**Self-driving UV disinfection robot**

**Who needs it and why**
- Clinics, schools and labs disinfect rooms overnight with hand-placed lamps. Staff forget spots, and someone has to stay.
- They order from our equipment catalogue and want a robot that drives to marked points, lights its ultraviolet lamps and returns to its dock.

**Goals**
- 180 W of lamp power at 254 nm, shining all round.
- Lamps any dealer stocks, changed without tools.
- 2.5 hours of work per charge at a total draw of 280 W.
- 0.8 m/s on level floors; ramps of 5 degrees; door sills of 5 mm.
- Touch screen at standing height.
- A stop button puts the lamps out and halts the robot. A person coming near puts the lamps out, even if the software has failed.

**Limits**
- Under 500 mm across, also while turning on the spot between beds.
- Under 1.7 m tall.
- Under 60 kg, so that two people can lift it into a van.

**Use and abuse**
- Indoors, wiped down wet every day, under its own ultraviolet light.
- No damage from a 100 N push at the screen, 200 N on the stop button, a 200 N bump at the base, or 200 N when backing into the dock.

**Must fit**
- Our existing dock: 42 V, 3 A, with two sprung contacts 128 and 144 mm above the floor that reach 20 mm inside the robot's outline.

**Volume, cost and making**
- 500 a year, a middle-priced product.
- We build equipment in small series from sheet metal and plastics. Our moulding press takes nothing over 420 mm across, and one fitter builds each robot.

---

**What the brief turns into**

I plan for 52 kg, or 510 N. Starting up a 5 degree ramp at the driver's 1 m/s² with 2% rolling drag takes 52 × (0.86 + 1.00 + 0.20) = 107 N. A 100 N push at the screen's lower edge, 1.39 m up, puts about 110 N m into whatever joins column and base. The battery must hold 280 W × 2.5 h = 700 Wh.

**Lamps and column**

1. **Six 30 W T8 tubes give the 180 W.** They are 895 mm long with common G13 caps. The next standard length, about 1200 mm, would raise the robot from 1542 to about 1850 mm, over the limit. Half-length 15 W tubes would need twelve lamps and twice the holders, yet the push at the screen now calls for them, as the check shows.

2. **The column is a ring of troughs.** A central pole with lamps round it would leave leads in the light and waste what shines inward. Instead, six extruded aluminium ribs stand between two end plates, and a bright aluminium trough slides into grooves between each pair. Each trough opens 30 degrees to either side, so six cover the full circle. The hollow middle carries the cables. The push loads a rib's foot with up to about 340 N, which two M5 screws hold at 340 / (2 × 14.2) = 12 MPa.

3. **Sprung upper holders are meant to let a tube out by hand.** They have 12 mm of travel. Pushed up 8 mm, the tube's 7.2 mm pins leave the lower holder, and its foot swings out.

**A base that turns in its own width**

4. **The drive wheels stand on the centre line, with four castors round them.** With the drive axle 120 mm behind the centre, the front edge would sweep 690 mm. Here the widest sweep is a castor turned outward: 2 × 225.6 = 451 mm.

5. **Each drive wheel is sprung.** Rigid wheels among four castors would lose the floor at the foot of a ramp. There the floor falls 141 × tan 2.5° = 6 mm below the castors' line, so I give 10 mm of travel each way.

6. **The wheels slide straight up and down.** On an 80 mm trailing arm pivoted at axle height, the rated torque would shift the tyre's load by 4.5 / 0.08 = 56 N. A milled aluminium carrier on two 12 mm shafts in ball bushes avoids that. Its 2.8 N/mm spring, squeezed 30 mm, gives 84 N. With 26 N of wheel and carrier, each tyre carries 110 N, and the castors keep about 290 N together.

7. **Hub motors drive directly.** The ramp needs 107 × 0.07 / 2 = 3.7 N m a wheel, against 4.5 rated. Grip must reach 107 / 220 = 0.49, which dry rubber gives. There is no gearbox to house. The motor's own two ball bearings carry the wheel, and a steel cap clamps the axle's flat.

**Weight low, and a gap to see through**

8. **Steel below, aluminium above.** The bottom plate is 8 mm steel, about 7.5 kg at 104 mm height. Two 4 mm steel decks stand over it on hexagon posts, while head plate and lamp plate are aluminium. I estimate the centre of mass at 0.36 m, to be measured.

9. **The lidar looks out of an open slot 24 mm high.** It stands 165 mm ahead of the centre. The neck behind it is 117 mm in radius, so it hides 2 × asin(117/165) = 90 degrees and leaves 270 clear. All cables between base and dome pass through this neck.

**Covers, split by the press**

10. **Up to 420 mm, I mould; above that, I vacuum-form.** A one-piece skirt would be 441 mm across, so it becomes three panels with strips over the two front seams. Collar, head shell, chin and turret are moulded too. Band, slot liner, ring carrier and dome, all 438 mm or more, are formed from ABS sheet and routed. Paint shields the exposed ABS from the lamps.

11. **Water has a way out.** The collar round the column's foot forms a dish, so it has a drain with a hose to below the bottom plate. The cable sleeves there stand higher than its rim.

**Power, and lamps that go out by themselves**

12. **A 37 V, 20.8 Ah pack holds 770 Wh** and suits the 42 V dock. It slides in from the rear, low between the wheels. An inverter and three twin ballasts feed the tubes.

13. **Relays, not software, cut the lamps.** The stop button has two contacts, each feeding one lamp relay and one drive relay. The lamps go out at once. The driver ramps the wheels down at 1 m/s², and the drive relays open a second after the press; the check asks for gentler figures. Three radars of 130 degrees cover the circle from inside the head, and their contacts feed one lamp relay's coil.

**How the pieces are made**
- Plates, brackets, rear panel and reflectors: laser, with bends where needed. Threads are tapped in jigs.
- Posts: sawn hexagon bar, turned and tapped at both ends.
- Ribs: one extrusion, sawn, with screw ports tapped and dowel ports reamed.
- Wheel carriers: milled. Panes: laser-cut acrylic. Light ring: acrylic strip, bent hot.
- Bought: hub motors, castors, shafts, bushes, dampers, battery, driver, computer, sensors, display, lamps, holders and ballasts.

**Cables**
- Motor leads leave through the hollow axles and loop to grommets in the bottom plate, with slack for the travel.
- In the neck, the battery, charging, drive and lamp supplies run on one side, signals and 12 V supplies on the other.
- The head's leads have loops, so the shell can be held 160 mm higher while they are plugged in.

**Order of assembly**
1. Bottom plate, posts, bushes and wheel carriers. Tighten the bushes only after the shafts have set their pitch.
2. Battery tunnel with driver and computer, then the middle deck with inverter, lidar and depth camera.
3. Skirts, slot liner, band and castors.
4. Upper deck with power board, ballasts, router and light ring.
5. Column, built on the bench and bolted to its posts; then dome and collar, lowered over it.
6. Head plate, tubes, lamp plate, chin and head shell.
7. Battery and rear panel.

For service, four screws free the rear panel and the battery. Six free the dome, which slides up the column and bares fuses and ballasts.

**Check against the brief**

Four changes asked for below are not in the model yet, and all hold up release: stance with shorter lamps, wheel brakes, gentler braking, and a light ring set back.
- Lamp power 180 W, all round, from common tubes: met.
- Tool-free lamp change: to be tested. The holder's travel frees the pins, but the tube must also tilt in its cup.
- 280 W and 2.5 h: 770 / 280 = 2.75 h, met with a new battery. An aged one will fall short below 700 / 770 = 91% of its capacity, so the buyer must say for how long the 2.5 h has to last, and the pack be sized for it. A full charge at 3 A takes about 7 h.
- 0.8 m/s: met, at 109 rpm; the motor's 150 W at 4.5 N m mean 318.
- 5 degree ramps: met by the sum for torque, but missed for a normal stop downhill. Braking there at the model's 1 m/s² would tip with 52 × 1.86 × 0.36 = 35 N m, while the front castors hold about 33, and the rear castors could lift. Starting back up after such a stop tips as hard. So the driver must be set to 0.5 m/s² for both, which gives 52 × 1.36 × 0.36 = 25 N m. Stopping from full speed then takes 1.6 s and 0.64 m, so the drive relays must wait two seconds. There is no holding brake: unpowered, it must park on the level.
- 5 mm sills: within the travel; to be tested.
- Width 451 mm, or 480 mm with the feet asked for below, against 500; height 1542 mm, against 1700: met. Mass: planned at 52 kg against 60, to be weighed.
- Screen at standing height: met as drawn, about 1.44 m up. Half-length tubes bring it down to about 0.99 m, which standing users must try.
- Stop and person detection: circuits provided; response to be tested. The stop is missed on a ramp, where the robot can roll off once the drive relays open: each drive wheel needs a spring-applied brake that then holds 60 × 0.86 × 0.07 / 2 = 1.8 N m. Only 14 mm lie between hub and carrier, so its fit must still be checked.
- 100 N at the screen: missed. With the wheels held, the robot tips at about 30 N with the castors pointing inward, and a fall would damage it and could hurt someone. On free wheels a steady push tips it too: 100 × (1.39 − 0.36) = 103 N m against at most 510 × 0.116 = 59. That is the price of a narrow base. Anti-tip feet round the rim, 0.24 m out, and half-length tubes, which lower the head by about 0.45 m, must come in. The feet have to clear a 5 degree ramp, so the robot leans about 5 degrees onto them; they then hold 510 × (0.24 − 0.36 × tan 5°) = 106 N m against 100 × 0.94 = 94. Still to be worked out are the places of twelve tubes in the column, their ballasts, and the feet's way past castors, wheels and dock. The feet may stand 30 degrees apart at most: the line between two lies further in, so the robot leans 5.4 degrees onto it, and it then holds 510 × (0.24 × cos 15° − 0.36 × tan 5.4°) = 101 N m. At 45 degrees apart it would lean 5.9 degrees and hold 94 N m, with nothing to spare. Even 101 is only 7% over, on an estimated mass and centre that the shorter column changes: both must be worked out anew, and weight added low if they fall short. A sudden shove is to be tested. The upper deck comes to about 100 MPa by hand, under half of yield; the middle deck and the plastic head are to be tested.
- 200 N on stop button and base: to be tested.
- Dock: the bars stand at 128 and 144 mm, 13 mm inside the outline, so the fit is met. The anti-tip feet would leave them 28 mm inside, beyond the contacts' 20 mm, so the bars must then come out by 15 mm. The lower two lugs take nearly all of the 200 N and hold it, at 100 × 16 / (18 × 2² / 6) = 133 MPa against 235; the panel is to be tested.
- Wet wiping and ultraviolet: drain and paint provided; paint life to be tested, and so is the bare acrylic of panes and light ring.
- The light ring reaches as far out as the band, so a flat wall can touch it and a bump can strike it. Ring and carrier must move in behind the band's edge.
- Press limit: met, as the widest moulding, a side skirt, is about 390 mm across. Volume: the processes suit 500 a year, but one fitter's hours per robot must still be worked out. Cost: not costed, which must be done before release.

design.py (build123d, millimetres) builds the pieces and their assembly, and ends with product, the parts list, where each made piece names the folder of its shop programs. Its other words: bodies: what moves as one, the first standing still; joins: how the copies of a body hold; joints: a tree, each at 0 in the pose drawn; stops: copies that meet at the end of a range; rolls: how it runs on the floor; springs: their two ends; cables: drawn only; order: each copy with the way it comes from, and how far; show: about six seconds of the product at work; along: threaded on before the wire is fixed; in_place: wound, tied or threaded where it sits; yearly: how many are made in a year; spec: the ratings, loads, sizes and flows of such a product; drives: what moves each axis. Part 1 of 4:

FILE: design.py
"""UV-C disinfection robot: a round two-wheel base, a fluted column with six tubes, and a head with a touch display."""
import functools
import math

from build123d import *


UP, DOWN, FRONT, REAR = (0, 0, 1), (0, 0, -1), (0, -1, 0), (0, 1, 0)
STANDING, HANGING = (Align.CENTER, Align.CENTER, Align.MIN), (Align.CENTER, Align.CENTER, Align.MAX)
SIDES = (-1, 1)
CLEAR = {3: 3.4, 4: 4.5, 5: 5.5, 6: 6.6}  # clearance holes
CLINCH = {3: (4.2, 6.3, 1.5), 4: (5.4, 7.9, 2)}  # self-clinching nuts: hole, diameter and height
HEAVY, PLATE, THICK, SHEET = 8, 4, 3, 2  # metal gauges: heavy steel below and aluminium above keep the weight low
WALL, THIN = 3, 2.5  # plastic walls
DRAWN = 2.7  # 3 mm sheet after a shallow forming
DRAFT = 0.55  # deep moulded walls
PILOT = 2.3  # for 2.9 tapping screws

# Heights
CASTOR_H = 100
DECK_POST_L, NECK_POST_L, COLUMN_POST_L = 146, 32, 160  # between their shoulders
POST_FLATS, POST_HOLE, POST_PLAY, SPIGOT_L = 16, 9, 0.2, 3  # hexagon bar with a spigot at each end
FLOOR_Z = CASTOR_H + HEAVY
MIDDLE_Z = FLOOR_Z + DECK_POST_L
SKIRT_PAD = 2  # pads under the skirt's flange
SKIRT_Z = MIDDLE_Z + PLATE + SKIRT_PAD + WALL
UPPER_Z = MIDDLE_Z + PLATE + NECK_POST_L
RING_Z, RING_H = UPPER_Z + PLATE, 22.3
DOME_GAP = 0.6  # the dome hangs from the collar, clear of the light ring's rim
DOME_Z, DOME_H = RING_Z + RING_H + DRAWN + DOME_GAP, 119.4
COLLAR_Z = DOME_Z + DOME_H
FOOT_Z = RING_Z + COLUMN_POST_L
COLUMN_Z, COLUMN_L = FOOT_Z + PLATE, 900
HEAD_Z, HEAD_H = COLUMN_Z + COLUMN_L, 143
TURRET_Z, TURRET_H = HEAD_Z + HEAD_H, 41

# Base covers
BASE_R = 225
BAND_SPACER = 25
BAND_Z = CASTOR_H - BAND_SPACER - THIN
BAND_FRONT_H, BAND_REAR_H, BAND_EDGE_R, BAND_OPEN_R = 44.5, 20.5, 8, 213
BAND_STEP = (-94, -54, 22, 70)  # the step down to the rear: its two corners along y, and their radii
BAND_TABS, BAND_SCREW_R = {0: 60, 63: 32, 117: 32, 180: 60, 243: 32, 297: 32}, 201  # angle and width; wide where it meets things head on
SKIRT_R, SKIRT_H, SKIRT_FLANGE_R = 219, 175, 198
SEAM_ANGLE, STRIP_W, STRIP_TIP, STRIP_POINT = 55, 22, -29, 9
STRIP_BACK_W, STRIP_SCREW_R = 36, 202
FACET_Y, FACET_LEAN = 210, 9
WINDOW_DROP, WINDOW_W, WINDOW_APEX, WINDOW_R, WINDOW_T = 16, 114, 60, 44, 2
SKIRT_SCREW_R, SKIRT_SCREW_ANGLES = 207, (25, 47, 63, 110, 160, 200, 250, 297, 313, 335)
HATCH_W, HATCH_TOP = 212, -9  # opening for the rear panel, which passes the battery
PANE_PLAY = 0.3  # round the two glued panes
STRIP_LEAD = (6, 12)  # diameter and height of the hole for the LED strip's lead
RING_GAP, RING_GLUE = 0.1, 0.2  # degrees between the light ring's ends, and the glue line on its top
NECK_R, NECK_H, NECK_DRAFT = 117.5, 26.5, 3  # lies in the lidar's blind quarter
CARRIER_R, CARRIER_OPEN_R, CARRIER_SCREW_R, CARRIER_DRAFT = 210, 191, 198, 3
DOME_R, DOME_WAIST, DOME_TOP_R = 223, (197, 67), 163.5
DOME_OPEN_R, COLLAR_SCREW_R = 124, 141
COLLAR_OPEN_R, DOME_SCREW_R, COLLAR_NOTCH = 102, 116, 15  # the collar's flange on the foot plate; a driver of 36 passes the ribs
COLLAR_RIM_R, COLLAR_H, FOOT_R = 133, 25, 121

# Column
TUBES, TUBE_CIRCLE_R = 6, 83
TUBE_D, TUBE_L, CAP_L, PIN_D, PIN_L, PIN_PITCH = 26, 894.6, 12, 2.4, 7.2, 12.7  # T8 30 W with G13 caps
HOLDER_D, HOLDER_H, HOLDER_PEG, HOLDER_LEAD = 27, 14, 8, 10
PLUNGER_D, CUP_D, CUP_BORE, CUP_FLOOR = 22, 31, 25.8, 3  # the sprung upper holder and its centring cup
TUBE_HOLE, PIN_MARK = CUP_D + 1, 2.5  # in the head plate, with two notches that show how the pins lie
RIB_W, RIB_FACE_R = 46, 97.3
RIB_BACK_R, RIB_WALL, RIB_LIP, RIB_PORT = 66, 1.6, 8, (13.5, 90.5)
DOWEL_D, DOWEL_L, DOWEL_IN, DOWEL_R = 4, 16, 12, 70  # a dowel places each end of a rib
DOWEL_PORT, DOWEL_HOLE = 3.8, 3.98  # as extruded, and reamed H7: an m6 dowel is 0.012 to 0.032 tight, and stays in the warm aluminium
REFLECTOR_LEAD_IN = (3, 12)  # its lower corners are cut back to find the grooves
TROUGH_BACK_R, TROUGH_BACK_W, REFLECTOR_T, LEAD_HOLE_Z = 62, 24, 1, 13
FOOT_SCREW_R = 106
CORE_HOLE, LAMP_HOLE, LEAD_HOLES = (0, 28), (0, -28), ((-44, 4), (44, 4))  # the loom and the lamp leads run apart
SLEEVE_H, DRAIN_AT, DRAIN_OUT, DRAIN_OUT_D = 20, (-21, 88), (-168, 100), 8  # the foot plate's grommets stand higher than the collar's rim, and the dish has a drain
LOOM_CLIP_D, LOOM_CLIP_Y = 13, 62  # nylon P-clip that carries the loom, over the lamp plate
CLIP_T, CLIP_W, CLIP_GRIP = 1.2, 10, 2.6  # a P-clip's band, and its two legs together
LOOM_HOLE_D, SMALL_HOLE_D, LEAD_HOLE_D = 40, 20, 14  # for rubber grommets

# Head
HEAD_R, HEAD_PLATE_R = 147.5, 143
POD_Z, POD_Y, POD_W, POD_LEAN, POD_BLEND, POD_EDGE = 30, 171.5, 97, 28, 62, 4
HEAD_SHOULDER = ((114, 146.4), (118, 145.4), (121, 143), (133, 130.5))  # height and radius, up to the top of the display's face
HEAD_CROWN = ((139, 125, 94, 111), (142, 121.5, 91, 105), (HEAD_H, 118, 86, 97))  # height, radius, the pod's half width and reach
CHIN_SEAM = (-66, -56)  # the chin is a moulding of its own
GLASS_W, GLASS_H, GLASS_T, GLASS_R, GLASS_UP = 186, 109, 2, 7, 58.5
LCD = (165, 100, 5)  # 7 inch panel
EYE_W, EYE_Y, EYE_CHAMFER, EYE_D = 36, -165, 11, 11
USB_AT, MIC_AT, USB_Z = (66, -162), (56, -162), 29.5
BUTTON_Z, BUTTON_HOLE, STOP_Y = 66, 16.2, 98
TURRET_R, TURRET_GLASS_R = 33, 31.3
TURRET_SCREW_X, CAMERA_PITCH, CAMERA_Z = 23, 28, 12
HEAD_POST_R, HEAD_POST_ANGLES, HEAD_POST_L = 128, (74, 162, 198, 286), 110  # clear of column and tubes; the rear two carry a blow on the stop button
INSERT_HOLE, INSERT_L, INSERT_BOSS = 5.6, 8.1, 11  # for a heat-set insert M4 with a knurl of 6.3
RADAR, RADAR_R, RADAR_ANGLES, RADAR_SCREWS = (26, 10, 30), 124, (60, 180, 300), 18  # they look through the head's plastic wall
COUPLER, COUPLER_AT = (14, 36, 12), (62, 12)  # in-line plugs of the stop button's and the camera's leads
CHIN_SCREW_R, CHIN_SCREW_ANGLES, CHIN_FLANGE_R, CHIN_FLANGE_ANGLE = 130, (-32, 32), 121, 42
LAMP_PLATE_R, LAMP_SPACER, LAMP_SPACER_R, LAMP_SPACER_ANGLES = 100, 35, 81, (30, 150, 270)
LAMP_PLATE_Z = HEAD_Z + THICK + LAMP_SPACER
SPEAKER_R, SPEAKER_ANGLE, SPEAKER_PITCH = 120, 240, 33
INTERFACE, INTERFACE_Y, BOARD_LIFT = (100, 68), -36, 8

# Running gear
WHEEL_R, WHEEL_W, WHEEL_X = 70, 40, 180
AXLE_D, AXLE_FLAT, AXLE_OUT = 15, 5.5, 68
CASTOR_X, CASTOR_Y, CASTOR_R, CASTOR_W, CASTOR_TRAIL, CASTOR_HUB = 82, 141, 37.5, 29, 25, 32
CASTOR_PLATE, CASTOR_HOLES, CASTOR_HOLE_D, CASTOR_T = (77, 67), (61.5, 51.5), 8.2, 2.5
CARRIER_X, CARRIER_W, TRAVEL = 132, 28, 10  # each wheel slides straight up and down, so that its torque leaves its load alone
BEAM_BOTTOM, BEAM_TOP = 65, 86  # the wheel carrier's beam
BRIDGE_W, BRIDGE_TOP, BRIDGE_ROOT_R = 38, 104, 7  # the beam is deep over the axle, so that the clamp leaves the guide shafts parallel
BRIDGE_WINDOW = (32, 50, 4)  # in the bottom plate, for bridge and spring
CAP_THREAD, ROD_THREAD, PAST_THREAD = 15, 8, 4  # blind, M6 and M4, and how much deeper they are drilled
GUIDE_Y, LEG_W, LEG_Z = 70, 24, 41  # the carrier's legs; the front one shows under the band
SHAFT_D, SHAFT_L, SHAFT_Z, SHAFT_THREAD = 12, 125, 47, 14
BUSH_D, BUSH_L, BUSH_PILOT, BUSH_FLANGE, BUSH_SCREWS = 21, 57, 6, (42, 27, 6), 32  # long linear ball bush with a pilot and an oval flange
CAP_T, CAP_W, CAP_SCREWS = HEAVY, 52, 32
SPRING_D, SPRING_WIRE, SPRING_SEAT, SPRING_FITTED, SPRING_FREE, SPRING_COILS = 22, 2.2, 2, 62, 92, 11
SPRING_Z = BRIDGE_TOP - SPRING_SEAT
TOWER_H, TOWER_GAP, TOWER_W, TOWER_SCREWS = SPRING_Z + SPRING_FITTED - FLOOR_Z, 42, 30, 82
DAMPER_D, DAMPER_L, DAMPER_ROD, BUMP_Y = 16, 40, 5, 52

# Chassis and what it carries
BOTTOM_R, WHEEL_NOTCH, MIDDLE_R = 213, (156, 76), 214
DECK_POST_Y, NECK_POST_XY = 104, 70
MOTOR_HOLE, NECK_HOLE = (22, -122), (34, 68)  # a pair of each
LEAD_CLIP_D, LEAD_CLIP_Y = 6, -80  # nylon P-clips that grip the motor leads
BATTERY, GLIDE, GLIDE_X, BATTERY_PLAY = (170, 190, 82), (20, 170, 3), 52, 0.5  # it slides out backward between glide strips
PAD, PAD_R, PAD_AT, PAD_FITTED = (60, 20, 6), 4, (44, 132), 4.2  # foam pads behind the battery, x and z, squeezed 30%
STRAP_W, STRAP_FOOT, STRAP_LIP, STRAP_SCREW = 180, 110, (100, 24), (101, 68)
KEEPER_W, KEEPER_TOP = 160, 146  # the rear panel's foot, which reaches the battery
TRAY_Z = FLOOR_Z + 2 * GLIDE[2] + BATTERY[2] + BATTERY_PLAY + SHEET
DRIVER, DRIVER_Y, DRIVER_SCREWS, DRIVER_PLUGS = (126, 86, 31), -46, (140, 60), {"drive": 34, "can": -34}
BOARD, BOARD_Y, BOARD_SCREWS, BOARD_MIDDLE_X = (160, 104, 1.6), -10, (150, 94), -20  # on the upper deck, where the raised dome bares its fuses and plugs
BOARD_Z = RING_Z + BOARD_LIFT
COMPUTER, COMPUTER_Y, COMPUTER_SCREWS = (130, 80, 34), 45, (144, 76)
INVERTER, INVERTER_Y, INVERTER_SCREWS = (140, 76, 48), 131, (154, 62)  # hangs under the middle deck, by the fan
BALLAST, BALLAST_R, BALLAST_ANGLES, BALLAST_SCREWS = (200, 40, 28), 137, (0, 90, 270), 186  # round the column's posts
DECK_COUPLER_AT = (-80, 118)
ROUTER, ROUTER_Y, ROUTER_SCREWS = (96, 56, 24), 148, (110, 30)
LIDAR_Y, LIDAR_D, LIDAR_TOP = -165, 58, 287
LIDAR_BASE, LIDAR_Z, LIDAR_SCREWS = 54, 224, 42
SENSOR_W, SENSOR_SCREWS, DEPTH_Z, DEPTH_SCREWS = 86, (112, 30), 236, 64
SENSOR_FRONT = LIDAR_Y - LIDAR_BASE / 2 - 2 * SHEET - 0.5
PANEL_Y, PANEL_W, PANEL_LOW, PANEL_TOP = 186, HATCH_W - 2, FLOOR_Z + 2.5, MIDDLE_Z - 1
LUG, LUG_X, LUG_NUT, LUG_SCREWS = (18, 32, 24), 96, 16, (13, 25)  # four angles take the panel's screws, which go in from outside
BLOCK, BLOCK_Z, BLOCK_SCREWS = (104, 36, 8), 136, 90
BAR, BAR_PITCH, BAR_SCREWS = (70, 10, 16), 16, 40
BAR_SLEEVE_D, SLEEVE_HOLE = 6, 6.1  # brass sleeves carry the screws' pressure and the current through the block
RANGER, RANGER_Z, RANGER_EYES, RANGER_SCREWS = (50, 18, 14), 170, (20, 12), 42  # looks backward over the charging bars; its eyes' pitch and diameter
FAN_AT, FAN_PITCH, SWITCH_AT, JACK_AT, PORT_AT = (-56, 188), 50, (46, 180), (72, 140), (76, 180)  # x and z
SWITCH_CUT, PORT_CUT = (28.5, 22), (15, 19)

# Sockets of the power board, from its middle
SOCKETS = {"battery": (61, 45), "switch": (38, 45), "jack": (5, 46), "charge": (-8, 46), "drive": (42, 7), "lamps": (9, 9), "can": (-8, 17), "ranger": (-32, 46.5), "fan": (-43.5, 46.5),
           "link": (-53, 46.5), "computer": (-64, 46.5), "router": (-63, -46.5), "head": (-49, -46.5), "ring": (-35, -46.5), "guard": (13, -46.5), "stop": (31.5, -46.5)}


def sin(a):
    return math.sin(math.radians(a))


def cos(a):
    return math.cos(math.radians(a))


def tan(a):
    return math.tan(math.radians(a))


def polar(r, angle):
    """A place at that radius; the angle counts from the front toward +x."""
    return (r * sin(angle), -r * cos(angle))


def astride(r, angle, pitch):
    """Two places, to either side of the one at that radius and angle."""
    x, y = polar(r, angle)
    return [(x + s * pitch / 2 * cos(angle), y + s * pitch / 2 * sin(angle)) for s in SIDES]


def grid(pitch, x=0, y=0):
    return [(x + i * pitch[0] / 2, y + k * pitch[1] / 2) for i in SIDES for k in SIDES]


def seat(at, way=UP, along=None):
    return Location(Plane(at, x_dir=along, z_dir=way))


def clip_reach(d):
    """From the cable in a P-clip to its screw."""
    return d / 2 + 8


TUBE_ANGLES = [k * 360 / TUBES for k in range(TUBES)]
RIB_ANGLES = [a + 180 / TUBES for a in TUBE_ANGLES]
CASTORS = grid((2 * CASTOR_X, 2 * CASTOR_Y))
CASTOR_BOLTS = [p for x, y in CASTORS for p in grid(CASTOR_HOLES, x, y)]
DECK_POSTS = grid((2 * CARRIER_X, 2 * DECK_POST_Y))
NECK_POSTS = grid((2 * NECK_POST_XY, 2 * NECK_POST_XY))
COLUMN_POSTS = [polar(FOOT_SCREW_R, a) for a in TUBE_ANGLES]
SPRINGS, GUIDES = [(s * CARRIER_X, 0) for s in SIDES], grid((2 * CARRIER_X, 2 * GUIDE_Y))
BUSH_BOLTS = [(x + s * BUSH_SCREWS / 2, y) for x, y in GUIDES for s in SIDES]
TOWER_BOLTS = grid((2 * CARRIER_X, TOWER_SCREWS))
STRAP_BOLTS = grid((2 * STRAP_SCREW[0], 2 * STRAP_SCREW[1]))
LUG_BOLTS = [(s * LUG_X, PANEL_Y - y) for s in SIDES for y in LUG_SCREWS]
PANEL_BOLTS = [(s * LUG_X, z) for z in (FLOOR_Z + LUG_NUT, MIDDLE_Z - LUG_NUT) for s in SIDES]
RANGER_BOLTS = [(s * RANGER_SCREWS / 2, RANGER_Z) for s in SIDES]
BAND_BOLTS = [polar(BAND_SCREW_R, a) for a in BAND_TABS]
STRIP_BOLTS = [polar(STRIP_SCREW_R, s * SEAM_ANGLE) for s in SIDES]
SKIRT_BOLTS = [polar(SKIRT_SCREW_R, a) for a in SKIRT_SCREW_ANGLES]
CARRIER_BOLTS = [polar(CARRIER_SCREW_R, a) for a in RIB_ANGLES]
COLLAR_BOLTS = [polar(COLLAR_SCREW_R, a) for a in RIB_ANGLES]
DOME_BOLTS = [polar(DOME_SCREW_R, a) for a in RIB_ANGLES]
TUBE_PLACES = [polar(TUBE_CIRCLE_R, a) for a in TUBE_ANGLES]
HOLDER_PEGS = [polar(TUBE_CIRCLE_R + HOLDER_PEG, a) for a in TUBE_ANGLES]
RIB_BOLTS = [polar(math.hypot(*RIB_PORT), a + s * math.degrees(math.atan2(*RIB_PORT))) for a in RIB_ANGLES for s in SIDES]
DOWELS = [polar(DOWEL_R, a) for a in RIB_ANGLES]
BALLAST_BOLTS = [p for a in BALLAST_ANGLES for p in astride(BALLAST_R, a, BALLAST_SCREWS)]
RADAR_BOLTS = [p for a in RADAR_ANGLES for p in astride(RADAR_R, a, RADAR_SCREWS)]
MOTOR_HOLES, NECK_HOLES = ([(s * x, y) for s in SIDES] for x, y in (MOTOR_HOLE, NECK_HOLE))
LEAD_CLIP_BOLTS = [(s * (MOTOR_HOLE[0] - clip_reach(LEAD_CLIP_D)), LEAD_CLIP_Y) for s in SIDES]
LOOM_CLIP_BOLT = (clip_reach(LOOM_CLIP_D), LOOM_CLIP_Y)
BOARD_HOLES = grid(BOARD_SCREWS) + [(BOARD_MIDDLE_X, s * BOARD_SCREWS[1] / 2) for s in SIDES]
DRIVER_BOLTS, BOARD_BOLTS = grid(DRIVER_SCREWS, 0, DRIVER_Y), [(x, BOARD_Y + y) for x, y in BOARD_HOLES]
COMPUTER_BOLTS, SENSOR_BOLTS = grid(COMPUTER_SCREWS, 0, COMPUTER_Y), grid(SENSOR_SCREWS, 0, LIDAR_Y)
INVERTER_BOLTS, ROUTER_BOLTS = grid(INVERTER_SCREWS, 0, INVERTER_Y), grid(ROUTER_SCREWS, 0, ROUTER_Y)
EARTH_BOLT = (-36, 30)
HEAD_POSTS = [polar(HEAD_POST_R, a) for a in HEAD_POST_ANGLES]
CHIN_BOLTS = [polar(CHIN_SCREW_R, a) for a in CHIN_SCREW_ANGLES]
LAMP_SPACERS = [polar(LAMP_SPACER_R, a) for a in LAMP_SPACER_ANGLES]
INTERFACE_BOLTS = grid((INTERFACE[0] - 8, INTERFACE[1] - 8), 0, INTERFACE_Y)
CAMERA_BOLTS = [(s * CAMERA_PITCH / 2, s * CAMERA_PITCH / 2) for s in SIDES]
SPEAKER_SEAT = Rot(0, 0, SPEAKER_ANGLE) * Pos(0, -SPEAKER_R, 0)
SPEAKER_BOLTS = [tuple((SPEAKER_SEAT * Pos(p)).position)[:2] for p in grid((SPEAKER_PITCH, SPEAKER_PITCH))]
FACET = Plane((0, -FACET_Y, 0), x_dir=(1, 0, 0), z_dir=(0, -cos(FACET_LEAN), sin(FACET_LEAN)))
WINDOW = FACET.shift_origin(FACET.from_local_coords((0, -WINDOW_DROP, 0)))
SCREEN = Plane((0, -POD_Y + GLASS_UP * sin(POD_LEAN), POD_Z + GLASS_UP * cos(POD_LEAN)), x_dir=(1, 0, 0), z_dir=(0, -cos(POD_LEAN), sin(POD_LEAN)))
EYE = Plane((0, EYE_Y + EYE_CHAMFER / 2 + 1, EYE_CHAMFER / 2), x_dir=(1, 0, 0), z_dir=(0, -1, -1))
BUTTON = Plane((HEAD_R - BUTTON_Z * tan(DRAFT), 0, BUTTON_Z), x_dir=(0, 1, 0), z_dir=(cos(DRAFT), 0, sin(DRAFT)))


# ---------------------------------------------------------------- covers of the base

def band_form(grow):
    """The band's inside, grown by its wall; it runs on past the trimmed edge."""
    top, r = BAND_FRONT_H + 6, BASE_R - THIN + grow
    with BuildPart() as form:
        with BuildSketch(Plane.XZ) as side:
            Polygon((0, THIN - grow), (r - (BAND_FRONT_H - THIN + grow) * tan(1.1), THIN - grow), (r + 6 * tan(1.1), top), (0, top), align=None)
            fillet(side.vertices().group_by(Axis.Y)[0].sort_by(Axis.X)[-1], BAND_EDGE_R - THIN + grow)
        revolve()
    return form.part


def band_edge():
    """The band's upper edge from the side: tall in front, where it takes knocks, and low behind the wheels."""
    with BuildLine() as edge:
        FilletPolyline((-BASE_R - 10, BAND_FRONT_H), (BAND_STEP[0], BAND_FRONT_H), (BAND_STEP[1], BAND_REAR_H), (BASE_R + 10, BAND_REAR_H), radius=BAND_STEP[2:])
    return edge.line


def band_opening():
    with BuildSketch() as opening:
        Circle(BAND_OPEN_R)
        for angle, width in BAND_TABS.items():
            with Locations(polar(BAND_SCREW_R + 13, angle)):
                SlotCenterToCenter(30, width, rotation=angle + 90, mode=Mode.SUBTRACT)
        fillet([v for v in opening.vertices() if abs(math.hypot(v.X, v.Y) - BAND_OPEN_R) < 0.01 and abs(v.Y) > 1], 8)
    return opening.sketch


def make_band():
    with BuildPart() as band:
        add(band_form(THIN))
        add(band_form(0), mode=Mode.SUBTRACT)
        with BuildSketch(Plane.YZ):
            with BuildLine():
                add(band_edge())
                Polyline((-BASE_R - 10, BAND_FRONT_H), (-BASE_R - 10, 80), (BASE_R + 10, 80), (BASE_R + 10, BAND_REAR_H))
            make_face()
        extrude(amount=BASE_R + 10, both=True, mode=Mode.SUBTRACT)
        extrude(band_opening(), amount=THIN + 0.5, both=True, mode=Mode.SUBTRACT)
        with Locations(*BAND_BOLTS):
            Cylinder(CLEAR[4] / 2, 10, mode=Mode.SUBTRACT)
    return band.part


@functools.cache
def skirt_body(depth):
    """The skirt's drum with its front facet, that deep under the outside; its top lies on z = 0."""
    with BuildPart() as drum:
        Cone(SKIRT_R - depth + SKIRT_H * tan(DRAFT), SKIRT_R - depth, SKIRT_H, align=HANGING)
        split(bisect_by=FACET.offset(-depth), keep=Keep.BOTTOM)
    return drum.part


def arrow(less, low=-SKIRT_H):
    """The outline of a seam strip, pointed at the top."""
    half = STRIP_W / 2 - less
    foot, shoulder = half + (SKIRT_H + STRIP_TIP) * tan(DRAFT) - 0.6, STRIP_TIP - STRIP_POINT - less / 2
    return [(-foot, low), (foot, low), (half - 0.8, shoulder), (0, STRIP_TIP - 1.3 * less), (0.8 - half, shoulder)]


@functools.cache
def skirt_shell():
    """Three panels. Their screws are driven through holes in the upper deck; with the band off, each slides out on its own."""
    with BuildPart() as room:
        add(skirt_body(WALL))
        split(bisect_by=Plane.XY.offset(-WALL), keep=Keep.BOTTOM)
    with BuildPart() as shell:
        add(skirt_body(0))
        add(room.part, mode=Mode.SUBTRACT)
        Cylinder(SKIRT_FLANGE_R, 4 * WALL, mode=Mode.SUBTRACT)
        for side in SIDES:
            with BuildSketch(Plane.XZ.rotated((0, 0, side * SEAM_ANGLE))):
                Polygon(*arrow(0), align=None)
                Polygon((-0.45, STRIP_TIP - 5), (0.45, STRIP_TIP - 5), (0.1, 1), (-0.1, 1), align=None)
            extrude(amount=BASE_R + 5, mode=Mode.SUBTRACT)
        with BuildSketch(Plane.XZ) as hatch:
            Polygon((-HATCH_W / 2 - 2, -SKIRT_H - 1), (HATCH_W / 2 + 2, -SKIRT_H - 1), (HATCH_W / 2, HATCH_TOP), (-HATCH_W / 2, HATCH_TOP), align=None)
            fillet(hatch.vertices().group_by(Axis.Y)[-1], 3)
            Polygon((-0.55, HATCH_TOP - 5), (0.55, HATCH_TOP - 5), (0.3, 1), (-0.3, 1), align=None)
        extrude(amount=-BASE_R - 5, mode=Mode.SUBTRACT)
        with Locations(*[(x, y, -WALL) for x, y in SKIRT_BOLTS]):
            Cone(4.4, 4.6, SKIRT_PAD, align=HANGING)
            Cylinder(CLEAR[4] / 2, 4 * WALL, mode=Mode.SUBTRACT)
    return shell.part.solids()


def shield(grow):
    with BuildSketch() as outline:
        Polygon((-WINDOW_W / 2, 0), (0, -WINDOW_APEX), (WINDOW_W / 2, 0), align=None)
        fillet(outline.vertices().group_by(Axis.Y)[-1], 4)
        fillet(outline.vertices().sort_by(Axis.Y)[0], WINDOW_R)
        if grow:
            offset(amount=grow)
    return outline.sketch


def window_seat(reach):
    """The window's rebate, with draft for a level slide, and the opening behind it."""
    with BuildPart() as pocket:
        for floor, play, depth in ((WINDOW_T, PANE_PLAY, reach), (WALL, -2.5, WALL)):
            for out in (0, depth):
                with BuildSketch(WINDOW.offset(out - floor)):
                    add(shield(play + out * tan(FACET_LEAN + 1)))
            loft()
    return pocket.part


def make_front_skirt():
    with BuildPart() as skirt:
        add(skirt_shell().sort_by(Axis.Y)[0])
        add(window_seat(10), mode=Mode.SUBTRACT)
    return skirt.part


def make_left_skirt():
    with BuildPart() as skirt:
        add(skirt_shell().sort_by(Axis.X)[-1])
    return skirt.part


def make_right_skirt():
    with BuildPart() as skirt:
        add(mirror(make_left_skirt(), Plane.YZ, mode=Mode.PRIVATE))
    return skirt.part


def make_window():
    with BuildPart() as window:
        extrude(shield(0), amount=WINDOW_T, dir=UP)
    return window.part


def strip_drum(depth):
    with BuildPart() as drum:
        Cone(SKIRT_R - depth + (SKIRT_H + 30) * tan(DRAFT), SKIRT_R - depth, SKIRT_H + 30, align=HANGING)
    return drum.part


def strip_moulding():
    """Fills the notch between the skirts; its back flange carries their edges and its foot is screwed to the bottom plate."""
    back, foot_z = WALL + 0.15, FLOOR_Z - SKIRT_Z
    with BuildPart() as face:
        for y, less in ((SKIRT_R - 8, 0.1), (SKIRT_R + 4, 0.4)):
            with BuildSketch(Plane.XZ.offset(y)):
                Polygon(*arrow(less, less - SKIRT_H), align=None)
        loft()
        add(strip_drum(0), mode=Mode.INTERSECT)
        add(strip_drum(back + 1), mode=Mode.SUBTRACT)
    with BuildPart() as hollow:
        for y, less in ((SKIRT_R - 10, 2.6), (SKIRT_R + 4, 3)):
            with BuildSketch(Plane.XZ.offset(y)):
                Polygon(*arrow(less, less - SKIRT_H), align=None)
        loft()
        add(strip_drum(THIN), mode=Mode.INTERSECT)
    with BuildPart() as strip:
        with BuildSketch(Plane.XZ):
            with Locations((0, -SKIRT_H)):
                RectangleRounded(STRIP_BACK_W, SKIRT_H + STRIP_TIP + 12, 3, align=(Align.CENTER, Align.MIN))
        extrude(amount=BASE_R)
        add(strip_drum(back), mode=Mode.INTERSECT)
        add(strip_drum(back + 2), mode=Mode.SUBTRACT)
        add(face.part)
        add(hollow.part, mode=Mode.SUBTRACT)
        for y, w, h in ((SKIRT_R - 0.5, 20, WALL + 0.24), (STRIP_SCREW_R - 8, 16, WALL - 0.24)):
            with BuildSketch(Plane.XZ.offset(y)):
                with Locations((0, foot_z + WALL / 2)):
                    Rectangle(w, h)
        loft()
    return strip.part


def make_seam_strip():
    with BuildPart() as strip:
        add(strip_moulding())
        with Locations((0, -STRIP_SCREW_R, FLOOR_Z - SKIRT_Z)):
            Cylinder(CLEAR[4] / 2, 10, mode=Mode.SUBTRACT)
    return strip.part


def liner_form(grow):
    """The underside of the slot's floor and neck, grown by the wall."""
    r, top = NECK_R - DRAWN + grow, NECK_H + 12 + grow
    with BuildPart() as form:
        with BuildSketch(Plane.XZ) as side:
            Polygon((0, -10), (BASE_R + 15, -10), (BASE_R + 15, grow), (r - grow * tan(NECK_DRAFT), grow), (r - top * tan(NECK_DRAFT), top), (0, top), align=None)
            fillet(side.vertices().group_by(Axis.Y)[1].sort_by(Axis.X)[0], 5 - grow)
            fillet(side.vertices().group_by(Axis.Y)[-1].sort_by(Axis.X)[-1], 5 + grow)
        revolve()
    return form.part


def liner_outline():
    with BuildSketch() as outline:
        Circle(SKIRT_R)
        with Locations((0, -FACET_Y)):
            Rectangle(BASE_R, 40, align=(Align.CENTER, Align.MAX), mode=Mode.SUBTRACT)
        with Locations((0, LIDAR_Y)):
            Circle(LIDAR_D / 2 + 4, mode=Mode.SUBTRACT)
    return outline.sketch


def make_liner():
    with BuildPart() as liner:
        add(liner_form(DRAWN))
        add(liner_form(0), mode=Mode.SUBTRACT)
        extrude(liner_outline(), amount=NECK_H, both=True, mode=Mode.INTERSECT)
        with Locations(*SKIRT_BOLTS):
            Cylinder(CLEAR[4] / 2, 10, mode=Mode.SUBTRACT)
    return liner.part


def make_light_ring():
    with BuildPart() as ring:
        with BuildSketch(Plane.YZ.rotated((0, 0, RING_GAP / 2))):
            with Locations((BASE_R - WALL, 0)):
                Rectangle(WALL, RING_H - RING_GLUE, align=Align.MIN)
        revolve(revolution_arc=360 - RING_GAP)
    return ring.part


def carrier_form(grow):
    """The inside of the tray that carries the LED strip; its rim is the dark edge over the light ring."""
    low, rim, r = DRAWN - grow, RING_H + DRAWN - grow, CARRIER_R - DRAWN + grow
    with BuildPart() as form:
        with BuildSketch(Plane.XZ) as side:
            Polygon((0, low), (r + low * tan(CARRIER_DRAFT), low), (r + rim * tan(CARRIER_DRAFT), rim), (BASE_R + 15, rim), (BASE_R + 15, RING_H + 12), (0, RING_H + 12), align=None)
            fillet(side.vertices().group_by(Axis.Y)[1].sort_by(Axis.X)[0], 5 - grow)
            fillet(side.vertices().group_by(Axis.Y)[0].sort_by(Axis.X)[-1], 3 + grow)
        revolve()
    return form.part


def make_ring_carrier():
    with BuildPart() as carrier:
        add(carrier_form(DRAWN))
        add(carrier_form(0), mode=Mode.SUBTRACT)
        Cylinder(BASE_R, 4 * RING_H, mode=Mode.INTERSECT)
        Cylinder(CARRIER_OPEN_R, 10, mode=Mode.SUBTRACT)
        with Locations(*CARRIER_BOLTS):
            Cylinder(CLEAR[3] / 2, 10, mode=Mode.SUBTRACT)
        with Locations(seat((CARRIER_R, 0, STRIP_LEAD[1]), (1, 0, 0))):
            Cylinder(STRIP_LEAD[0] / 2, 12, mode=Mode.SUBTRACT)
    return carrier.part


def dome_form(depth):
    """The dome, that deep under its outside; it runs on below the trimmed edge."""
    with BuildLine():
        flank = ThreePointArc((DOME_R, 0), DOME_WAIST, (DOME_TOP_R, DOME_H))
    with BuildPart() as form:
        with BuildSketch(Plane.XZ) as side:
            with Locations(flank.arc_center):
                Circle(flank.radius - depth)
            with Locations((0, -6)):
                Rectangle(BASE_R + 10, DOME_H + 6 - depth, align=Align.MIN, mode=Mode.INTERSECT)
            fillet(side.vertices().group_by(Axis.Y)[-1].sort_by(Axis.X)[-1], 6 - depth)
        revolve()
    return form.part


def make_dome():
    with BuildPart() as dome:
        add(dome_form(0))
        add(dome_form(WALL), mode=Mode.SUBTRACT)
        split(bisect_by=Plane.XY)
        with Locations((0, 0, DOME_H)):
            Cylinder(DOME_OPEN_R, 10, mode=Mode.SUBTRACT)
            with Locations(*COLLAR_BOLTS):
                Cylinder(CLEAR[3] / 2, 10, mode=Mode.SUBTRACT)
    return dome.part


COLLAR_SEAT = COLUMN_Z - COLLAR_Z


def make_collar():
    """Carries the dome and is screwed onto the foot plate; both slide up the column to bare fuses, power board, ballasts, router and plugs."""
    floor = COLLAR_SEAT + THIN
    with BuildPart() as bosses:
        with Locations(*COLLAR_BOLTS):
            Cone(3.1, 3.5, COLLAR_H, align=STANDING)
            Cone(PILOT / 2 + 0.05, PILOT / 2 - 0.09, 15.5, align=STANDING, mode=Mode.SUBTRACT)
        Cone(DOME_TOP_R - 2, COLLAR_RIM_R, COLLAR_H - 1, align=STANDING, mode=Mode.INTERSECT)
    with BuildPart() as collar:
        with BuildSketch(Plane.XZ) as side:
            Polygon((DOME_TOP_R - 4.5, 0), (DOME_TOP_R, 0), (DOME_TOP_R - 0.5, 1), (COLLAR_RIM_R, COLLAR_H + 0.5), (FOOT_R + 1, floor), (COLLAR_OPEN_R, floor),
                    (COLLAR_OPEN_R, COLLAR_SEAT), (FOOT_R + 1.5, COLLAR_SEAT), (COLLAR_RIM_R - 0.4, COLLAR_H - 2.5), align=None)
            fillet([side.vertices().sort_by_distance(p)[0] for p in ((COLLAR_RIM_R, COLLAR_H + 0.5), (FOOT_R + 1, floor))], 3)
            fillet(side.vertices().sort_by_distance((COLLAR_RIM_R, COLLAR_H - 2.5))[0], 1.2)
        revolve()
        add(bosses.part)
        with BuildSketch():
            for angle in TUBE_ANGLES:
                with Locations(polar(FOOT_SCREW_R - 5, angle)):
                    SlotCenterToCenter(10, COLLAR_NOTCH, rotation=angle + 90)
            with Locations(*DOME_BOLTS):
                Circle(CLEAR[3] / 2)
        extrude(amount=COLLAR_H, mode=Mode.SUBTRACT)
    return collar.part


# ---------------------------------------------------------------- head

def head_section(z, r, half, reach, drum=0.0):
    """A level cut through the head: the drum behind, two flanks and the display's face. drum = 1 draws the front in to the plain circle."""
    end, way = Vector(polar(r, POD_BLEND)), Vector(cos(POD_BLEND), sin(POD_BLEND))
    corner = Vector(half, -reach)
    chord = (end - corner).normalized()
    leave, third = chord * (2 * chord.dot(way)) - way, (end - corner).length / 3
    before, after = corner - Vector(POD_EDGE, 0), corner + leave * POD_EDGE
    pod = [Vector(half / 3, -reach), before, (before + corner * 2) / 3, (after + corner * 2) / 3, after, after + leave * third, end - way * third, end]
    circle = []
    for a, b in ((-33, 33), (33, 36), (36, POD_BLEND)):
        arm = 4 / 3 * r * tan((b - a) / 4)
        circle += [Vector(polar(r, a)) + Vector(cos(a), sin(a)) * arm, Vector(polar(r, b)) - Vector(cos(b), sin(b)) * arm, Vector(polar(r, b))]
    right = [p + (c - p) * drum + Vector(0, 0, z) for p, c in zip(pod, circle[1:])]
    poles = [Vector(-p.X, p.Y, z) for p in right[::-1]] + right
    return Face(Wire([*(Edge.make_bezier(*poles[k:k + 4]) for k in range(0, 15, 3)), Edge.make_three_point_arc(poles[-1], (0, r, z), poles[0])]))


@functools.cache
def head_body(depth):
    """The head above the chin, that deep under its outside."""
    face = lambda z: POD_Y - (z - POD_Z) * tan(POD_LEAN) - depth / cos(POD_LEAN)
    rows = [(POD_Z, HEAD_R - POD_Z * tan(DRAFT) - depth, POD_W - 0.85 * depth, face(POD_Z))]
    rows += [(z - depth * low, r - depth * inward, POD_W - 0.85 * depth, face(z - depth * low)) for (z, r), low, inward in zip(HEAD_SHOULDER, (0.1, 0.4, 0.65, 0.7), (1, 0.92, 0.77, 0.7))]
    rows += [(z - depth * low, r - depth * inward, half - depth * inward, reach - depth * inward) for (z, r, half, reach), low, inward in zip(HEAD_CROWN, (0.75, 0.9, 1), (0.68, 0.45, 0.1))]
    return Solid.make_loft([head_section(*row).outer_wire() for row in rows], ruled=True)


def chin_room(gap=0.0):
    """Where the chin stands in the head shell."""
    with BuildPart() as room:
        with BuildSketch(Plane.YZ):
            Polygon((-BASE_R - 20, -40), (CHIN_SEAM[1] + gap, -40), (CHIN_SEAM[1] + gap, 0), (CHIN_SEAM[0] + gap, POD_Z), (-BASE_R - 20, POD_Z), align=None)
        extrude(amount=BASE_R, both=True)
    return room.part


def screen_opening(reach):
    with BuildPart() as opening:
        with BuildSketch(SCREEN.offset(-WALL - 1)) as outline:
            half, high = LCD[0] / 2 + 0.7, LCD[1] / 2 + 0.7
            Polygon((-half, -high), (half, -high), (half + 1, high), (-half - 1, high), align=None)
            fillet(outline.vertices(), 1.5)
        extrude(amount=reach)
    return opening.part


def button_opening(reach):
    with BuildPart() as opening:
        with Locations(BUTTON.offset(-WALL - 1)):
            Cone(BUTTON_HOLE / 2, BUTTON_HOLE / 2 + reach * tan(1.5), reach, align=STANDING)
    return opening.part


def make_head_shell():
    post_top, low_r = THICK + HEAD_POST_L, HEAD_R - POD_Z * tan(DRAFT)
    with BuildPart() as rim:
        Cone(HEAD_R, low_r, POD_Z, align=STANDING)
        Cone(HEAD_R - WALL, low_r - WALL, POD_Z, align=STANDING, mode=Mode.SUBTRACT)
        add(chin_room(0.2), mode=Mode.SUBTRACT)
    with BuildPart() as holes:
        with Locations(*[(x, y, post_top) for x, y in HEAD_POSTS]):
            Cone(INSERT_HOLE / 2, INSERT_HOLE / 2 - (HEAD_H - post_top) * tan(DRAFT), HEAD_H - post_top, align=STANDING)
        add(head_body(WALL - 0.5), mode=Mode.INTERSECT)
    with BuildPart() as bosses:
        with Locations(*[(x, y, post_top) for x, y in HEAD_POSTS]):
            Cone(INSERT_BOSS / 2, INSERT_BOSS / 2 + (HEAD_H - post_top) * tan(DRAFT), HEAD_H - post_top, align=STANDING)
        add(head_body(WALL / 2), mode=Mode.INTERSECT)
    with BuildPart() as shell:
        add(head_body(0))
        add(head_body(WALL), mode=Mode.SUBTRACT)
        add(rim.part)
        add(screen_opening(10), mode=Mode.SUBTRACT)
        add(bosses.part)
        add(holes.part, mode=Mode.SUBTRACT)
        with Locations((0, 0, HEAD_H)):
            Cylinder(8, 3 * WALL, mode=Mode.SUBTRACT)  # for the camera's plug
            with Locations(*[(s * TURRET_SCREW_X, 0) for s in SIDES]):
                Cylinder(CLEAR[3] / 2, 3 * WALL, mode=Mode.SUBTRACT)
            with Locations((0, STOP_Y)):
                Cylinder(BUTTON_HOLE / 2, 3 * WALL, mode=Mode.SUBTRACT)
        add(button_opening(10), mode=Mode.SUBTRACT)
    return shell.part


@functools.cache
def chin_body(depth):
    """The underside of the display's pod, which flows back into the drum."""
    wires = []
    for z in range(-3, POD_Z + 4, 3):
        t = min(max((POD_Z - z + 0.6 * depth) / POD_Z, 0), 1)
        lean = (POD_Z - z) * tan(0.8) + depth
        wires.append(head_section(z, HEAD_R - POD_Z * tan(DRAFT) - lean, POD_W - lean, POD_Y - lean, 1 - (1 - t) ** 3 * (1 + 3 * t)).outer_wire())
    return Solid.make_loft(wires)


def eye_box(depth):
    """The person sensor's housing under the display, that deep under its outside."""
    with BuildPart() as box:
        for z, grow in ((depth, 0), (POD_Z - 4, 1)):
            with BuildSketch(Plane.XY.offset(z)):
                with Locations((0, EYE_Y + 1 - grow + depth)):
                    RectangleRounded(EYE_W - 2 + 2 * grow - 2 * depth, 34 + depth, 4 - depth, align=(Align.CENTER, Align.MIN))
        loft()
        split(bisect_by=EYE.offset(-depth), keep=Keep.BOTTOM)
    return box.part


def chin_moulding():
    r, top = HEAD_PLATE_R + 0.25, THICK + THIN
    with BuildPart() as flange:
        with BuildSketch(Plane.XZ.rotated((0, 0, -90 - CHIN_FLANGE_ANGLE))):
            Polygon((r + 0.1, 0), (r + 2.8, 0), (r + 2.4, top), (CHIN_FLANGE_R, top), (CHIN_FLANGE_R, THICK), (r, THICK), align=None)
        revolve(revolution_arc=2 * CHIN_FLANGE_ANGLE)
    with BuildPart() as chin:
        add(chin_body(0))
        add(eye_box(0))
        add(chin_body(WALL), mode=Mode.SUBTRACT)
        add(eye_box(THIN), mode=Mode.SUBTRACT)
        add(chin_room(), mode=Mode.INTERSECT)
        split(bisect_by=Plane.XY)
        add(flange.part)
        with Locations(*[(x, y, THICK) for x, y in CHIN_BOLTS]):
            Cone(3.3, 3.1, 11, align=STANDING)
            Cone(PILOT / 2 + 0.05, PILOT / 2 - 0.06, 11, align=STANDING, mode=Mode.SUBTRACT)
        with BuildSketch(Plane.XY.offset(POD_Z - 16)):
            with Locations(USB_AT):
                RectangleRounded(8.6, 3.8, 1.2)  # micro-USB
            with Locations(MIC_AT):
                Circle(1.25)
        extrude(amount=16, mode=Mode.SUBTRACT)
    return chin.part


def make_chin():
    with BuildPart() as chin:
        add(chin_moulding())
        with Locations(EYE):
            Cylinder(EYE_D / 2 + 0.1, 2 * THIN + 1, mode=Mode.SUBTRACT)
    return chin.part


def make_turret():
    with BuildPart() as turret:
        with BuildSketch(Plane.XZ) as side:
            Polygon((8, 0), (TURRET_R - 0.5, 0), (TURRET_R, TURRET_H), (TURRET_GLASS_R + PANE_PLAY, TURRET_H), (TURRET_GLASS_R + PANE_PLAY, TURRET_H - GLASS_T),
                    (TURRET_R - WALL, TURRET_H - GLASS_T), (TURRET_R - WALL - 0.45, THIN), (8, THIN), align=None)
            fillet(side.vertices().group_by(Axis.Y)[1].sort_by(Axis.X)[-1], 1)
        revolve()
        with Locations(*[(s * TURRET_SCREW_X, 0) for s in SIDES]):
            Cone(3.3, 3.1, 10, align=STANDING)
            Cone(PILOT / 2 + 0.05, PILOT / 2 - 0.05, 10, align=STANDING, mode=Mode.SUBTRACT)
        with Locations(*CAMERA_BOLTS):
            Cone(2.7, 2.4, CAMERA_Z, align=STANDING)
        fillet([e for e in turret.edges().filter_by(GeomType.CIRCLE) if abs(e.arc_center.Z - THIN) < 0.01 and 2 < e.radius < 4], 0.7)
        with Locations(*[(x, y, CAMERA_Z) for x, y in CAMERA_BOLTS]):
            Cone(0.8, 0.88, 7, align=HANGING, mode=Mode.SUBTRACT)
    return turret.part


def make_turret_glass():
    with BuildPart() as glass:
        Cylinder(TURRET_GLASS_R, GLASS_T, align=STANDING)
    return glass.part


# ---------------------------------------------------------------- column

FLANK_X = TROUGH_BACK_R * sin(180 / TUBES) - TROUGH_BACK_W / 2 * cos(180 / TUBES)  # a reflector's flank, from the middle of its rib


def rib_section():
    """An extrusion with a flat face, two grooves for the reflectors, two screw ports and a dowel's port."""
    half, groove = FLANK_X - REFLECTOR_T - 0.3, RIB_FACE_R - WALL
    right = [(half, RIB_BACK_R), (half, groove), (FLANK_X + 0.3, groove), (FLANK_X + 0.3, RIB_FACE_R - RIB_LIP), (RIB_W / 2, RIB_FACE_R - RIB_LIP), (RIB_W / 2, RIB_FACE_R)]
    with BuildSketch() as void:
        with Locations((0, -RIB_BACK_R - RIB_WALL)):
            Rectangle(2 * (half - RIB_WALL), RIB_FACE_R - RIB_BACK_R - 2 * RIB_WALL, align=(Align.CENTER, Align.MAX))
        with Locations(*[(s * (RIB_PORT[0] + 5), -RIB_PORT[1] - 5) for s in SIDES]):
            RectangleRounded(20, 20, 5, mode=Mode.SUBTRACT)
        with Locations((0, 5 - DOWEL_R)):
            SlotCenterToCenter(10, DOWEL_D + 4, rotation=90, mode=Mode.SUBTRACT)
    with BuildSketch() as section:
        Polygon(*[(-x, -y) for x, y in right[::-1]], *[(x, -y) for x, y in right], align=None)
        fillet(section.vertices().group_by(Axis.Y)[0] + section.vertices().group_by(Axis.Y)[-1], 1)
        add(void.sketch, mode=Mode.SUBTRACT)
        with Locations(*[(s * RIB_PORT[0], -RIB_PORT[1]) for s in SIDES]):
            Circle(2.1, mode=Mode.SUBTRACT)
        with Locations((0, -DOWEL_R)):
            Circle(DOWEL_PORT / 2, mode=Mode.SUBTRACT)
    return section.sketch


RIB_THREAD = 15  # M5


def make_rib():
    with BuildPart() as rib:
        extrude(rib_section(), amount=COLUMN_L, dir=UP)
        with Locations(*[(s * RIB_PORT[0], -RIB_PORT[1], z) for s in SIDES for z in (0, COLUMN_L)]):
            Cylinder(2.5, 2 * RIB_THREAD, mode=Mode.SUBTRACT)
        with Locations(*[(0, -DOWEL_R, z) for z in (0, COLUMN_L)]):
            Cylinder(DOWEL_HOLE / 2, 2 * DOWEL_IN + 2, mode=Mode.SUBTRACT)  # H7
    return rib.part


def bent(points, t, radius=None):
    """The section of a sheet of thickness t whose middle runs through the points, with the brake's radius in each bend."""
    radius, points = radius or t, [Vector(p) for p in points]
    ways = [(b - a).normalized() for a, b in zip(points, points[1:])]
    across = [Vector(-w.Y, w.X) for w in ways]
    mitres = [across[0], *((a + b) / (1 + a.dot(b)) for a, b in zip(across, across[1:])), across[-1]]
    right, left = ([p + m * (side * t / 2) for p, m in zip(points, mitres)] for side in SIDES)
    with BuildSketch() as section:
        Polygon(*right, *left[::-1], align=None)
        for k in range(1, len(ways)):
            inside, outside = (left[k], right[k]) if ways[k - 1].cross(ways[k]).Z > 0 else (right[k], left[k])
            fillet(section.vertices().sort_by_distance(inside)[0], radius)
            fillet(section.vertices().sort_by_distance(outside)[0], radius + t)
    return section.sketch


def make_reflector():
    open_by, t = 180 / TUBES, REFLECTOR_T
    x, y = TROUGH_BACK_W / 2 + t / 2 * tan((90 - open_by) / 2), TROUGH_BACK_R - t / 2
    flank = RIB_FACE_R - WALL - 0.4 - (y * cos(open_by) + x * sin(open_by))
    edge = (x + flank * sin(open_by), y + flank * cos(open_by))
    with BuildPart() as reflector:
        extrude(bent([(-edge[0], -edge[1]), (-x, -y), (x, -y), (edge[0], -edge[1])], t, 1.5), amount=COLUMN_L - 0.6, dir=UP)
        with Locations(seat((0, -y, LEAD_HOLE_Z), FRONT)):
            Cylinder(LEAD_HOLE_D / 2, 4, mode=Mode.SUBTRACT)
        for s in SIDES:
            with BuildSketch(Plane((s * edge[0], -edge[1], 0), x_dir=(s * sin(open_by), -cos(open_by), 0), z_dir=(-cos(open_by), -s * sin(open_by), 0))):
                Polygon((-REFLECTOR_LEAD_IN[0], 0), (0, 0), (0, REFLECTOR_LEAD_IN[1]), align=None)
            extrude(amount=t, both=True, mode=Mode.SUBTRACT)
    return reflector.part


def plate(outline, t, holes):
    """A flat plate with its holes, given as diameter and places. Tapped holes have the thread's diameter."""
    with BuildPart() as flat:
        with BuildSketch():
            add(outline)
            for d, places in holes:
                with Locations(*places):
                    Circle(d / 2, mode=Mode.SUBTRACT)
        extrude(amount=t)
    return flat.part


def disc(r):
    with BuildSketch() as outline:
        Circle(r)
    return outline.sketch


def make_foot_plate():
    return plate(disc(FOOT_R), PLATE, [(POST_HOLE, COLUMN_POSTS), (CLEAR[5], RIB_BOLTS), (CLEAR[4], TUBE_PLACES), (4.2, HOLDER_PEGS + DOWELS), (LOOM_HOLE_D, [CORE_HOLE, LAMP_HOLE]),
                                       (5, [DRAIN_AT]), (4, [EARTH_BOLT]), (3, DOME_BOLTS)])


def make_head_plate():
    with BuildSketch() as hole:
        Circle(TUBE_HOLE / 2)
        SlotOverall(TUBE_HOLE + 2 * PIN_MARK, THICK, rotation=90)
        fillet([v for v in hole.vertices() if abs(math.hypot(v.X, v.Y) - TUBE_HOLE / 2) < 0.01 and abs(v.Y) > 1], 0.5)
    with BuildSketch() as outline:
        Circle(HEAD_PLATE_R)
        with Locations(SPEAKER_SEAT):
            for y, length in ((-12, 18), (-6, 28), (0, 32), (6, 28), (12, 18)):  # speaker grille
                with Locations((0, y)):
                    SlotOverall(length, THICK, mode=Mode.SUBTRACT)
        with PolarLocations(TUBE_CIRCLE_R, TUBES, -90):
            add(hole.sketch, mode=Mode.SUBTRACT)
    return plate(outline.sketch, THICK, [(CLEAR[5], RIB_BOLTS), (4.2, DOWELS), (CLEAR[4], HEAD_POSTS), (CLEAR[3], CHIN_BOLTS + SPEAKER_BOLTS + RADAR_BOLTS), (LOOM_HOLE_D, [CORE_HOLE]),
                                         (SMALL_HOLE_D, LEAD_HOLES), (CLINCH[4][0], LAMP_SPACERS)])

def make_lamp_plate():
    """Carries the sprung upper lamp holders and the interface board."""
    return plate(disc(LAMP_PLATE_R), SHEET, [(CLEAR[4], TUBE_PLACES + LAMP_SPACERS), (4.2, HOLDER_PEGS), (CLINCH[3][0], INTERFACE_BOLTS), (CLINCH[4][0], [LOOM_CLIP_BOLT]), (LOOM_HOLE_D, [CORE_HOLE])])


# ---------------------------------------------------------------- chassis

FLOOR_THREADS = {8: CASTOR_BOLTS, 6: TOWER_BOLTS, 4: STRAP_BOLTS + BUSH_BOLTS + LUG_BOLTS + BAND_BOLTS + STRIP_BOLTS + LEAD_CLIP_BOLTS}
MIDDLE_THREADS = SKIRT_BOLTS + INVERTER_BOLTS + SENSOR_BOLTS + LUG_BOLTS


def make_bottom_plate():
    with BuildSketch() as outline:
        Circle(BOTTOM_R)
        with Locations(*[(s * (WHEEL_NOTCH[0] + 50), 0) for s in SIDES]):
            RectangleRounded(100, 2 * WHEEL_NOTCH[1], 10, mode=Mode.SUBTRACT)
        fillet([v for v in outline.vertices() if abs(v.X) > WHEEL_X and abs(v.Y) > 1], 5)
        with Locations(*SPRINGS):
            RectangleRounded(*BRIDGE_WINDOW, mode=Mode.SUBTRACT)
    return plate(outline.sketch, HEAVY, [(POST_HOLE, DECK_POSTS), (BUSH_D + 0.5, GUIDES), (SMALL_HOLE_D, MOTOR_HOLES), (DRAIN_OUT_D, [DRAIN_OUT]), *FLOOR_THREADS.items()])


def make_middle_deck():
    with BuildSketch() as outline:
        Circle(MIDDLE_R)
        with Locations((0, 5 - FACET_Y)):
            Rectangle(BASE_R, 40, align=(Align.CENTER, Align.MAX), mode=Mode.SUBTRACT)
        with Locations((0, LIDAR_Y)):
            RectangleRounded(LIDAR_D + 4, LIDAR_D + 4, 6, mode=Mode.SUBTRACT)
    return plate(outline.sketch, PLATE, [(POST_HOLE, DECK_POSTS + NECK_POSTS), (LOOM_HOLE_D, NECK_HOLES), (4, MIDDLE_THREADS)])


def make_upper_deck():
    """Its black underside is the roof of the lidar's slot. A driver reaches the skirts' screws through the holes at its rim."""
    return plate(disc(BASE_R - 0.5), PLATE, [(POST_HOLE, COLUMN_POSTS + NECK_POSTS), (LOOM_HOLE_D, NECK_HOLES), (7, SKIRT_BOLTS), (CLINCH[3][0], BOARD_BOLTS), (4, BALLAST_BOLTS + ROUTER_BOLTS), (3, CARRIER_BOLTS)])


POST_THREAD, SPIGOT_D, SPIGOT_LEAD_IN = 17, POST_HOLE - POST_PLAY, 0.4


def post(length):
    """A length of hexagon bar that a spanner holds; each end has a spigot for its plate, and is tapped M6."""
    with BuildPart() as bar:
        with BuildSketch():
            RegularPolygon(POST_FLATS / 2, 6, major_radius=False)
        extrude(amount=length)
        with Locations((0, 0, -SPIGOT_L)):
            Cylinder(SPIGOT_D / 2, length + 2 * SPIGOT_L, align=STANDING)
        rims = bar.edges().filter_by(GeomType.CIRCLE).sort_by(Axis.Z)
        chamfer([rims[0], rims[-1]], SPIGOT_LEAD_IN)
        with Locations(seat((0, 0, length + SPIGOT_L)), seat((0, 0, -SPIGOT_L), DOWN)):
            Cylinder(3, POST_THREAD, align=HANGING, mode=Mode.SUBTRACT)
            Cylinder(2.5, min(POST_THREAD + 4, length / 2 + SPIGOT_L), align=HANGING, mode=Mode.SUBTRACT)
    return bar.part


def make_deck_post():
    return post(DECK_POST_L)


def make_neck_post():
    return post(NECK_POST_L)


def make_column_post():
    return post(COLUMN_POST_L)


def hat(gap, height, foot, t):
    """The section of a strap with two feet: the width between its legs, the height under its top, and how far the feet reach from the middle."""
    x, top = (gap + t) / 2, height + t / 2
    return bent([(-foot, t / 2), (-x, t / 2), (-x, top), (x, top), (x, t / 2), (foot, t / 2)], t)


def make_battery_strap():
    """The tunnel that the battery slides into. It stops the battery in front, and is the tray of motor driver and computer."""
    t, top, lip = SHEET, TRAY_Z - FLOOR_Z, BATTERY[1] / 2 + SHEET / 2
    with BuildPart() as strap:
        extrude(Plane.XZ * hat(BATTERY[0] + 1, top - t, STRAP_FOOT, t), amount=STRAP_W / 2, both=True)
        extrude(Plane.YZ * bent([(-lip, top - STRAP_LIP[1]), (-lip, top - t / 2), (0, top - t / 2)], t), amount=STRAP_LIP[0] / 2, both=True)
        for d, places in ((CLEAR[4], STRAP_BOLTS), (CLINCH[4][0], DRIVER_BOLTS + COMPUTER_BOLTS)):
            with Locations(*places):
                Cylinder(d / 2, top, align=STANDING, mode=Mode.SUBTRACT)
    return strap.part


def make_panel_lug():
    t, (w, foot, high) = SHEET, LUG
    with BuildPart() as lug:
        extrude(Plane.YZ * bent([(-foot, t / 2), (-t / 2, t / 2), (-t / 2, high)], t), amount=w / 2, both=True)
        with Locations(*[(0, -y) for y in LUG_SCREWS]):
            Cylinder(CLEAR[4] / 2, 3 * t, mode=Mode.SUBTRACT)
        with Locations(seat((0, 0, LUG_NUT), FRONT)):
            Cylinder(CLINCH[4][0] / 2, 3 * t, mode=Mode.SUBTRACT)
    return lug.part


def make_battery_pad():
    with BuildPart() as pad:
        with BuildSketch():
            RectangleRounded(*PAD[:2], PAD_R)
        extrude(amount=PAD[2])
    return pad.part


def make_sensor_bracket():
    """Hangs under the middle deck, with the lidar on its floor and the depth camera on its front flange."""
    t, x, top, reach = SHEET, SENSOR_W / 2, MIDDLE_Z - LIDAR_Z - SHEET / 2, SENSOR_SCREWS[0] / 2 + 8
    front = SENSOR_FRONT - LIDAR_Y + t / 2
    with BuildPart() as bracket:
        extrude(Plane.XZ * bent([(-reach, top), (-x, top), (-x, -t / 2), (x, -t / 2), (x, top), (reach, top)], t), amount=LIDAR_BASE / 2 - 1, both=True)
        extrude(Plane.YZ * bent([(0, -t / 2), (front, -t / 2), (front, DEPTH_Z - LIDAR_Z + 9)], t), amount=x - 2 * t - 1, both=True)
        for d, pitch in ((CLEAR[4], SENSOR_SCREWS), (CLEAR[3], (LIDAR_SCREWS, LIDAR_SCREWS - 6))):
            with Locations(*grid(pitch)):
                Cylinder(d / 2, 4 * top, mode=Mode.SUBTRACT)
        with Locations(*[seat((s * DEPTH_SCREWS / 2, front, DEPTH_Z - LIDAR_Z), FRONT) for s in SIDES]):
            Cylinder(CLINCH[3][0] / 2, 2 * t, mode=Mode.SUBTRACT)
    return bracket.part
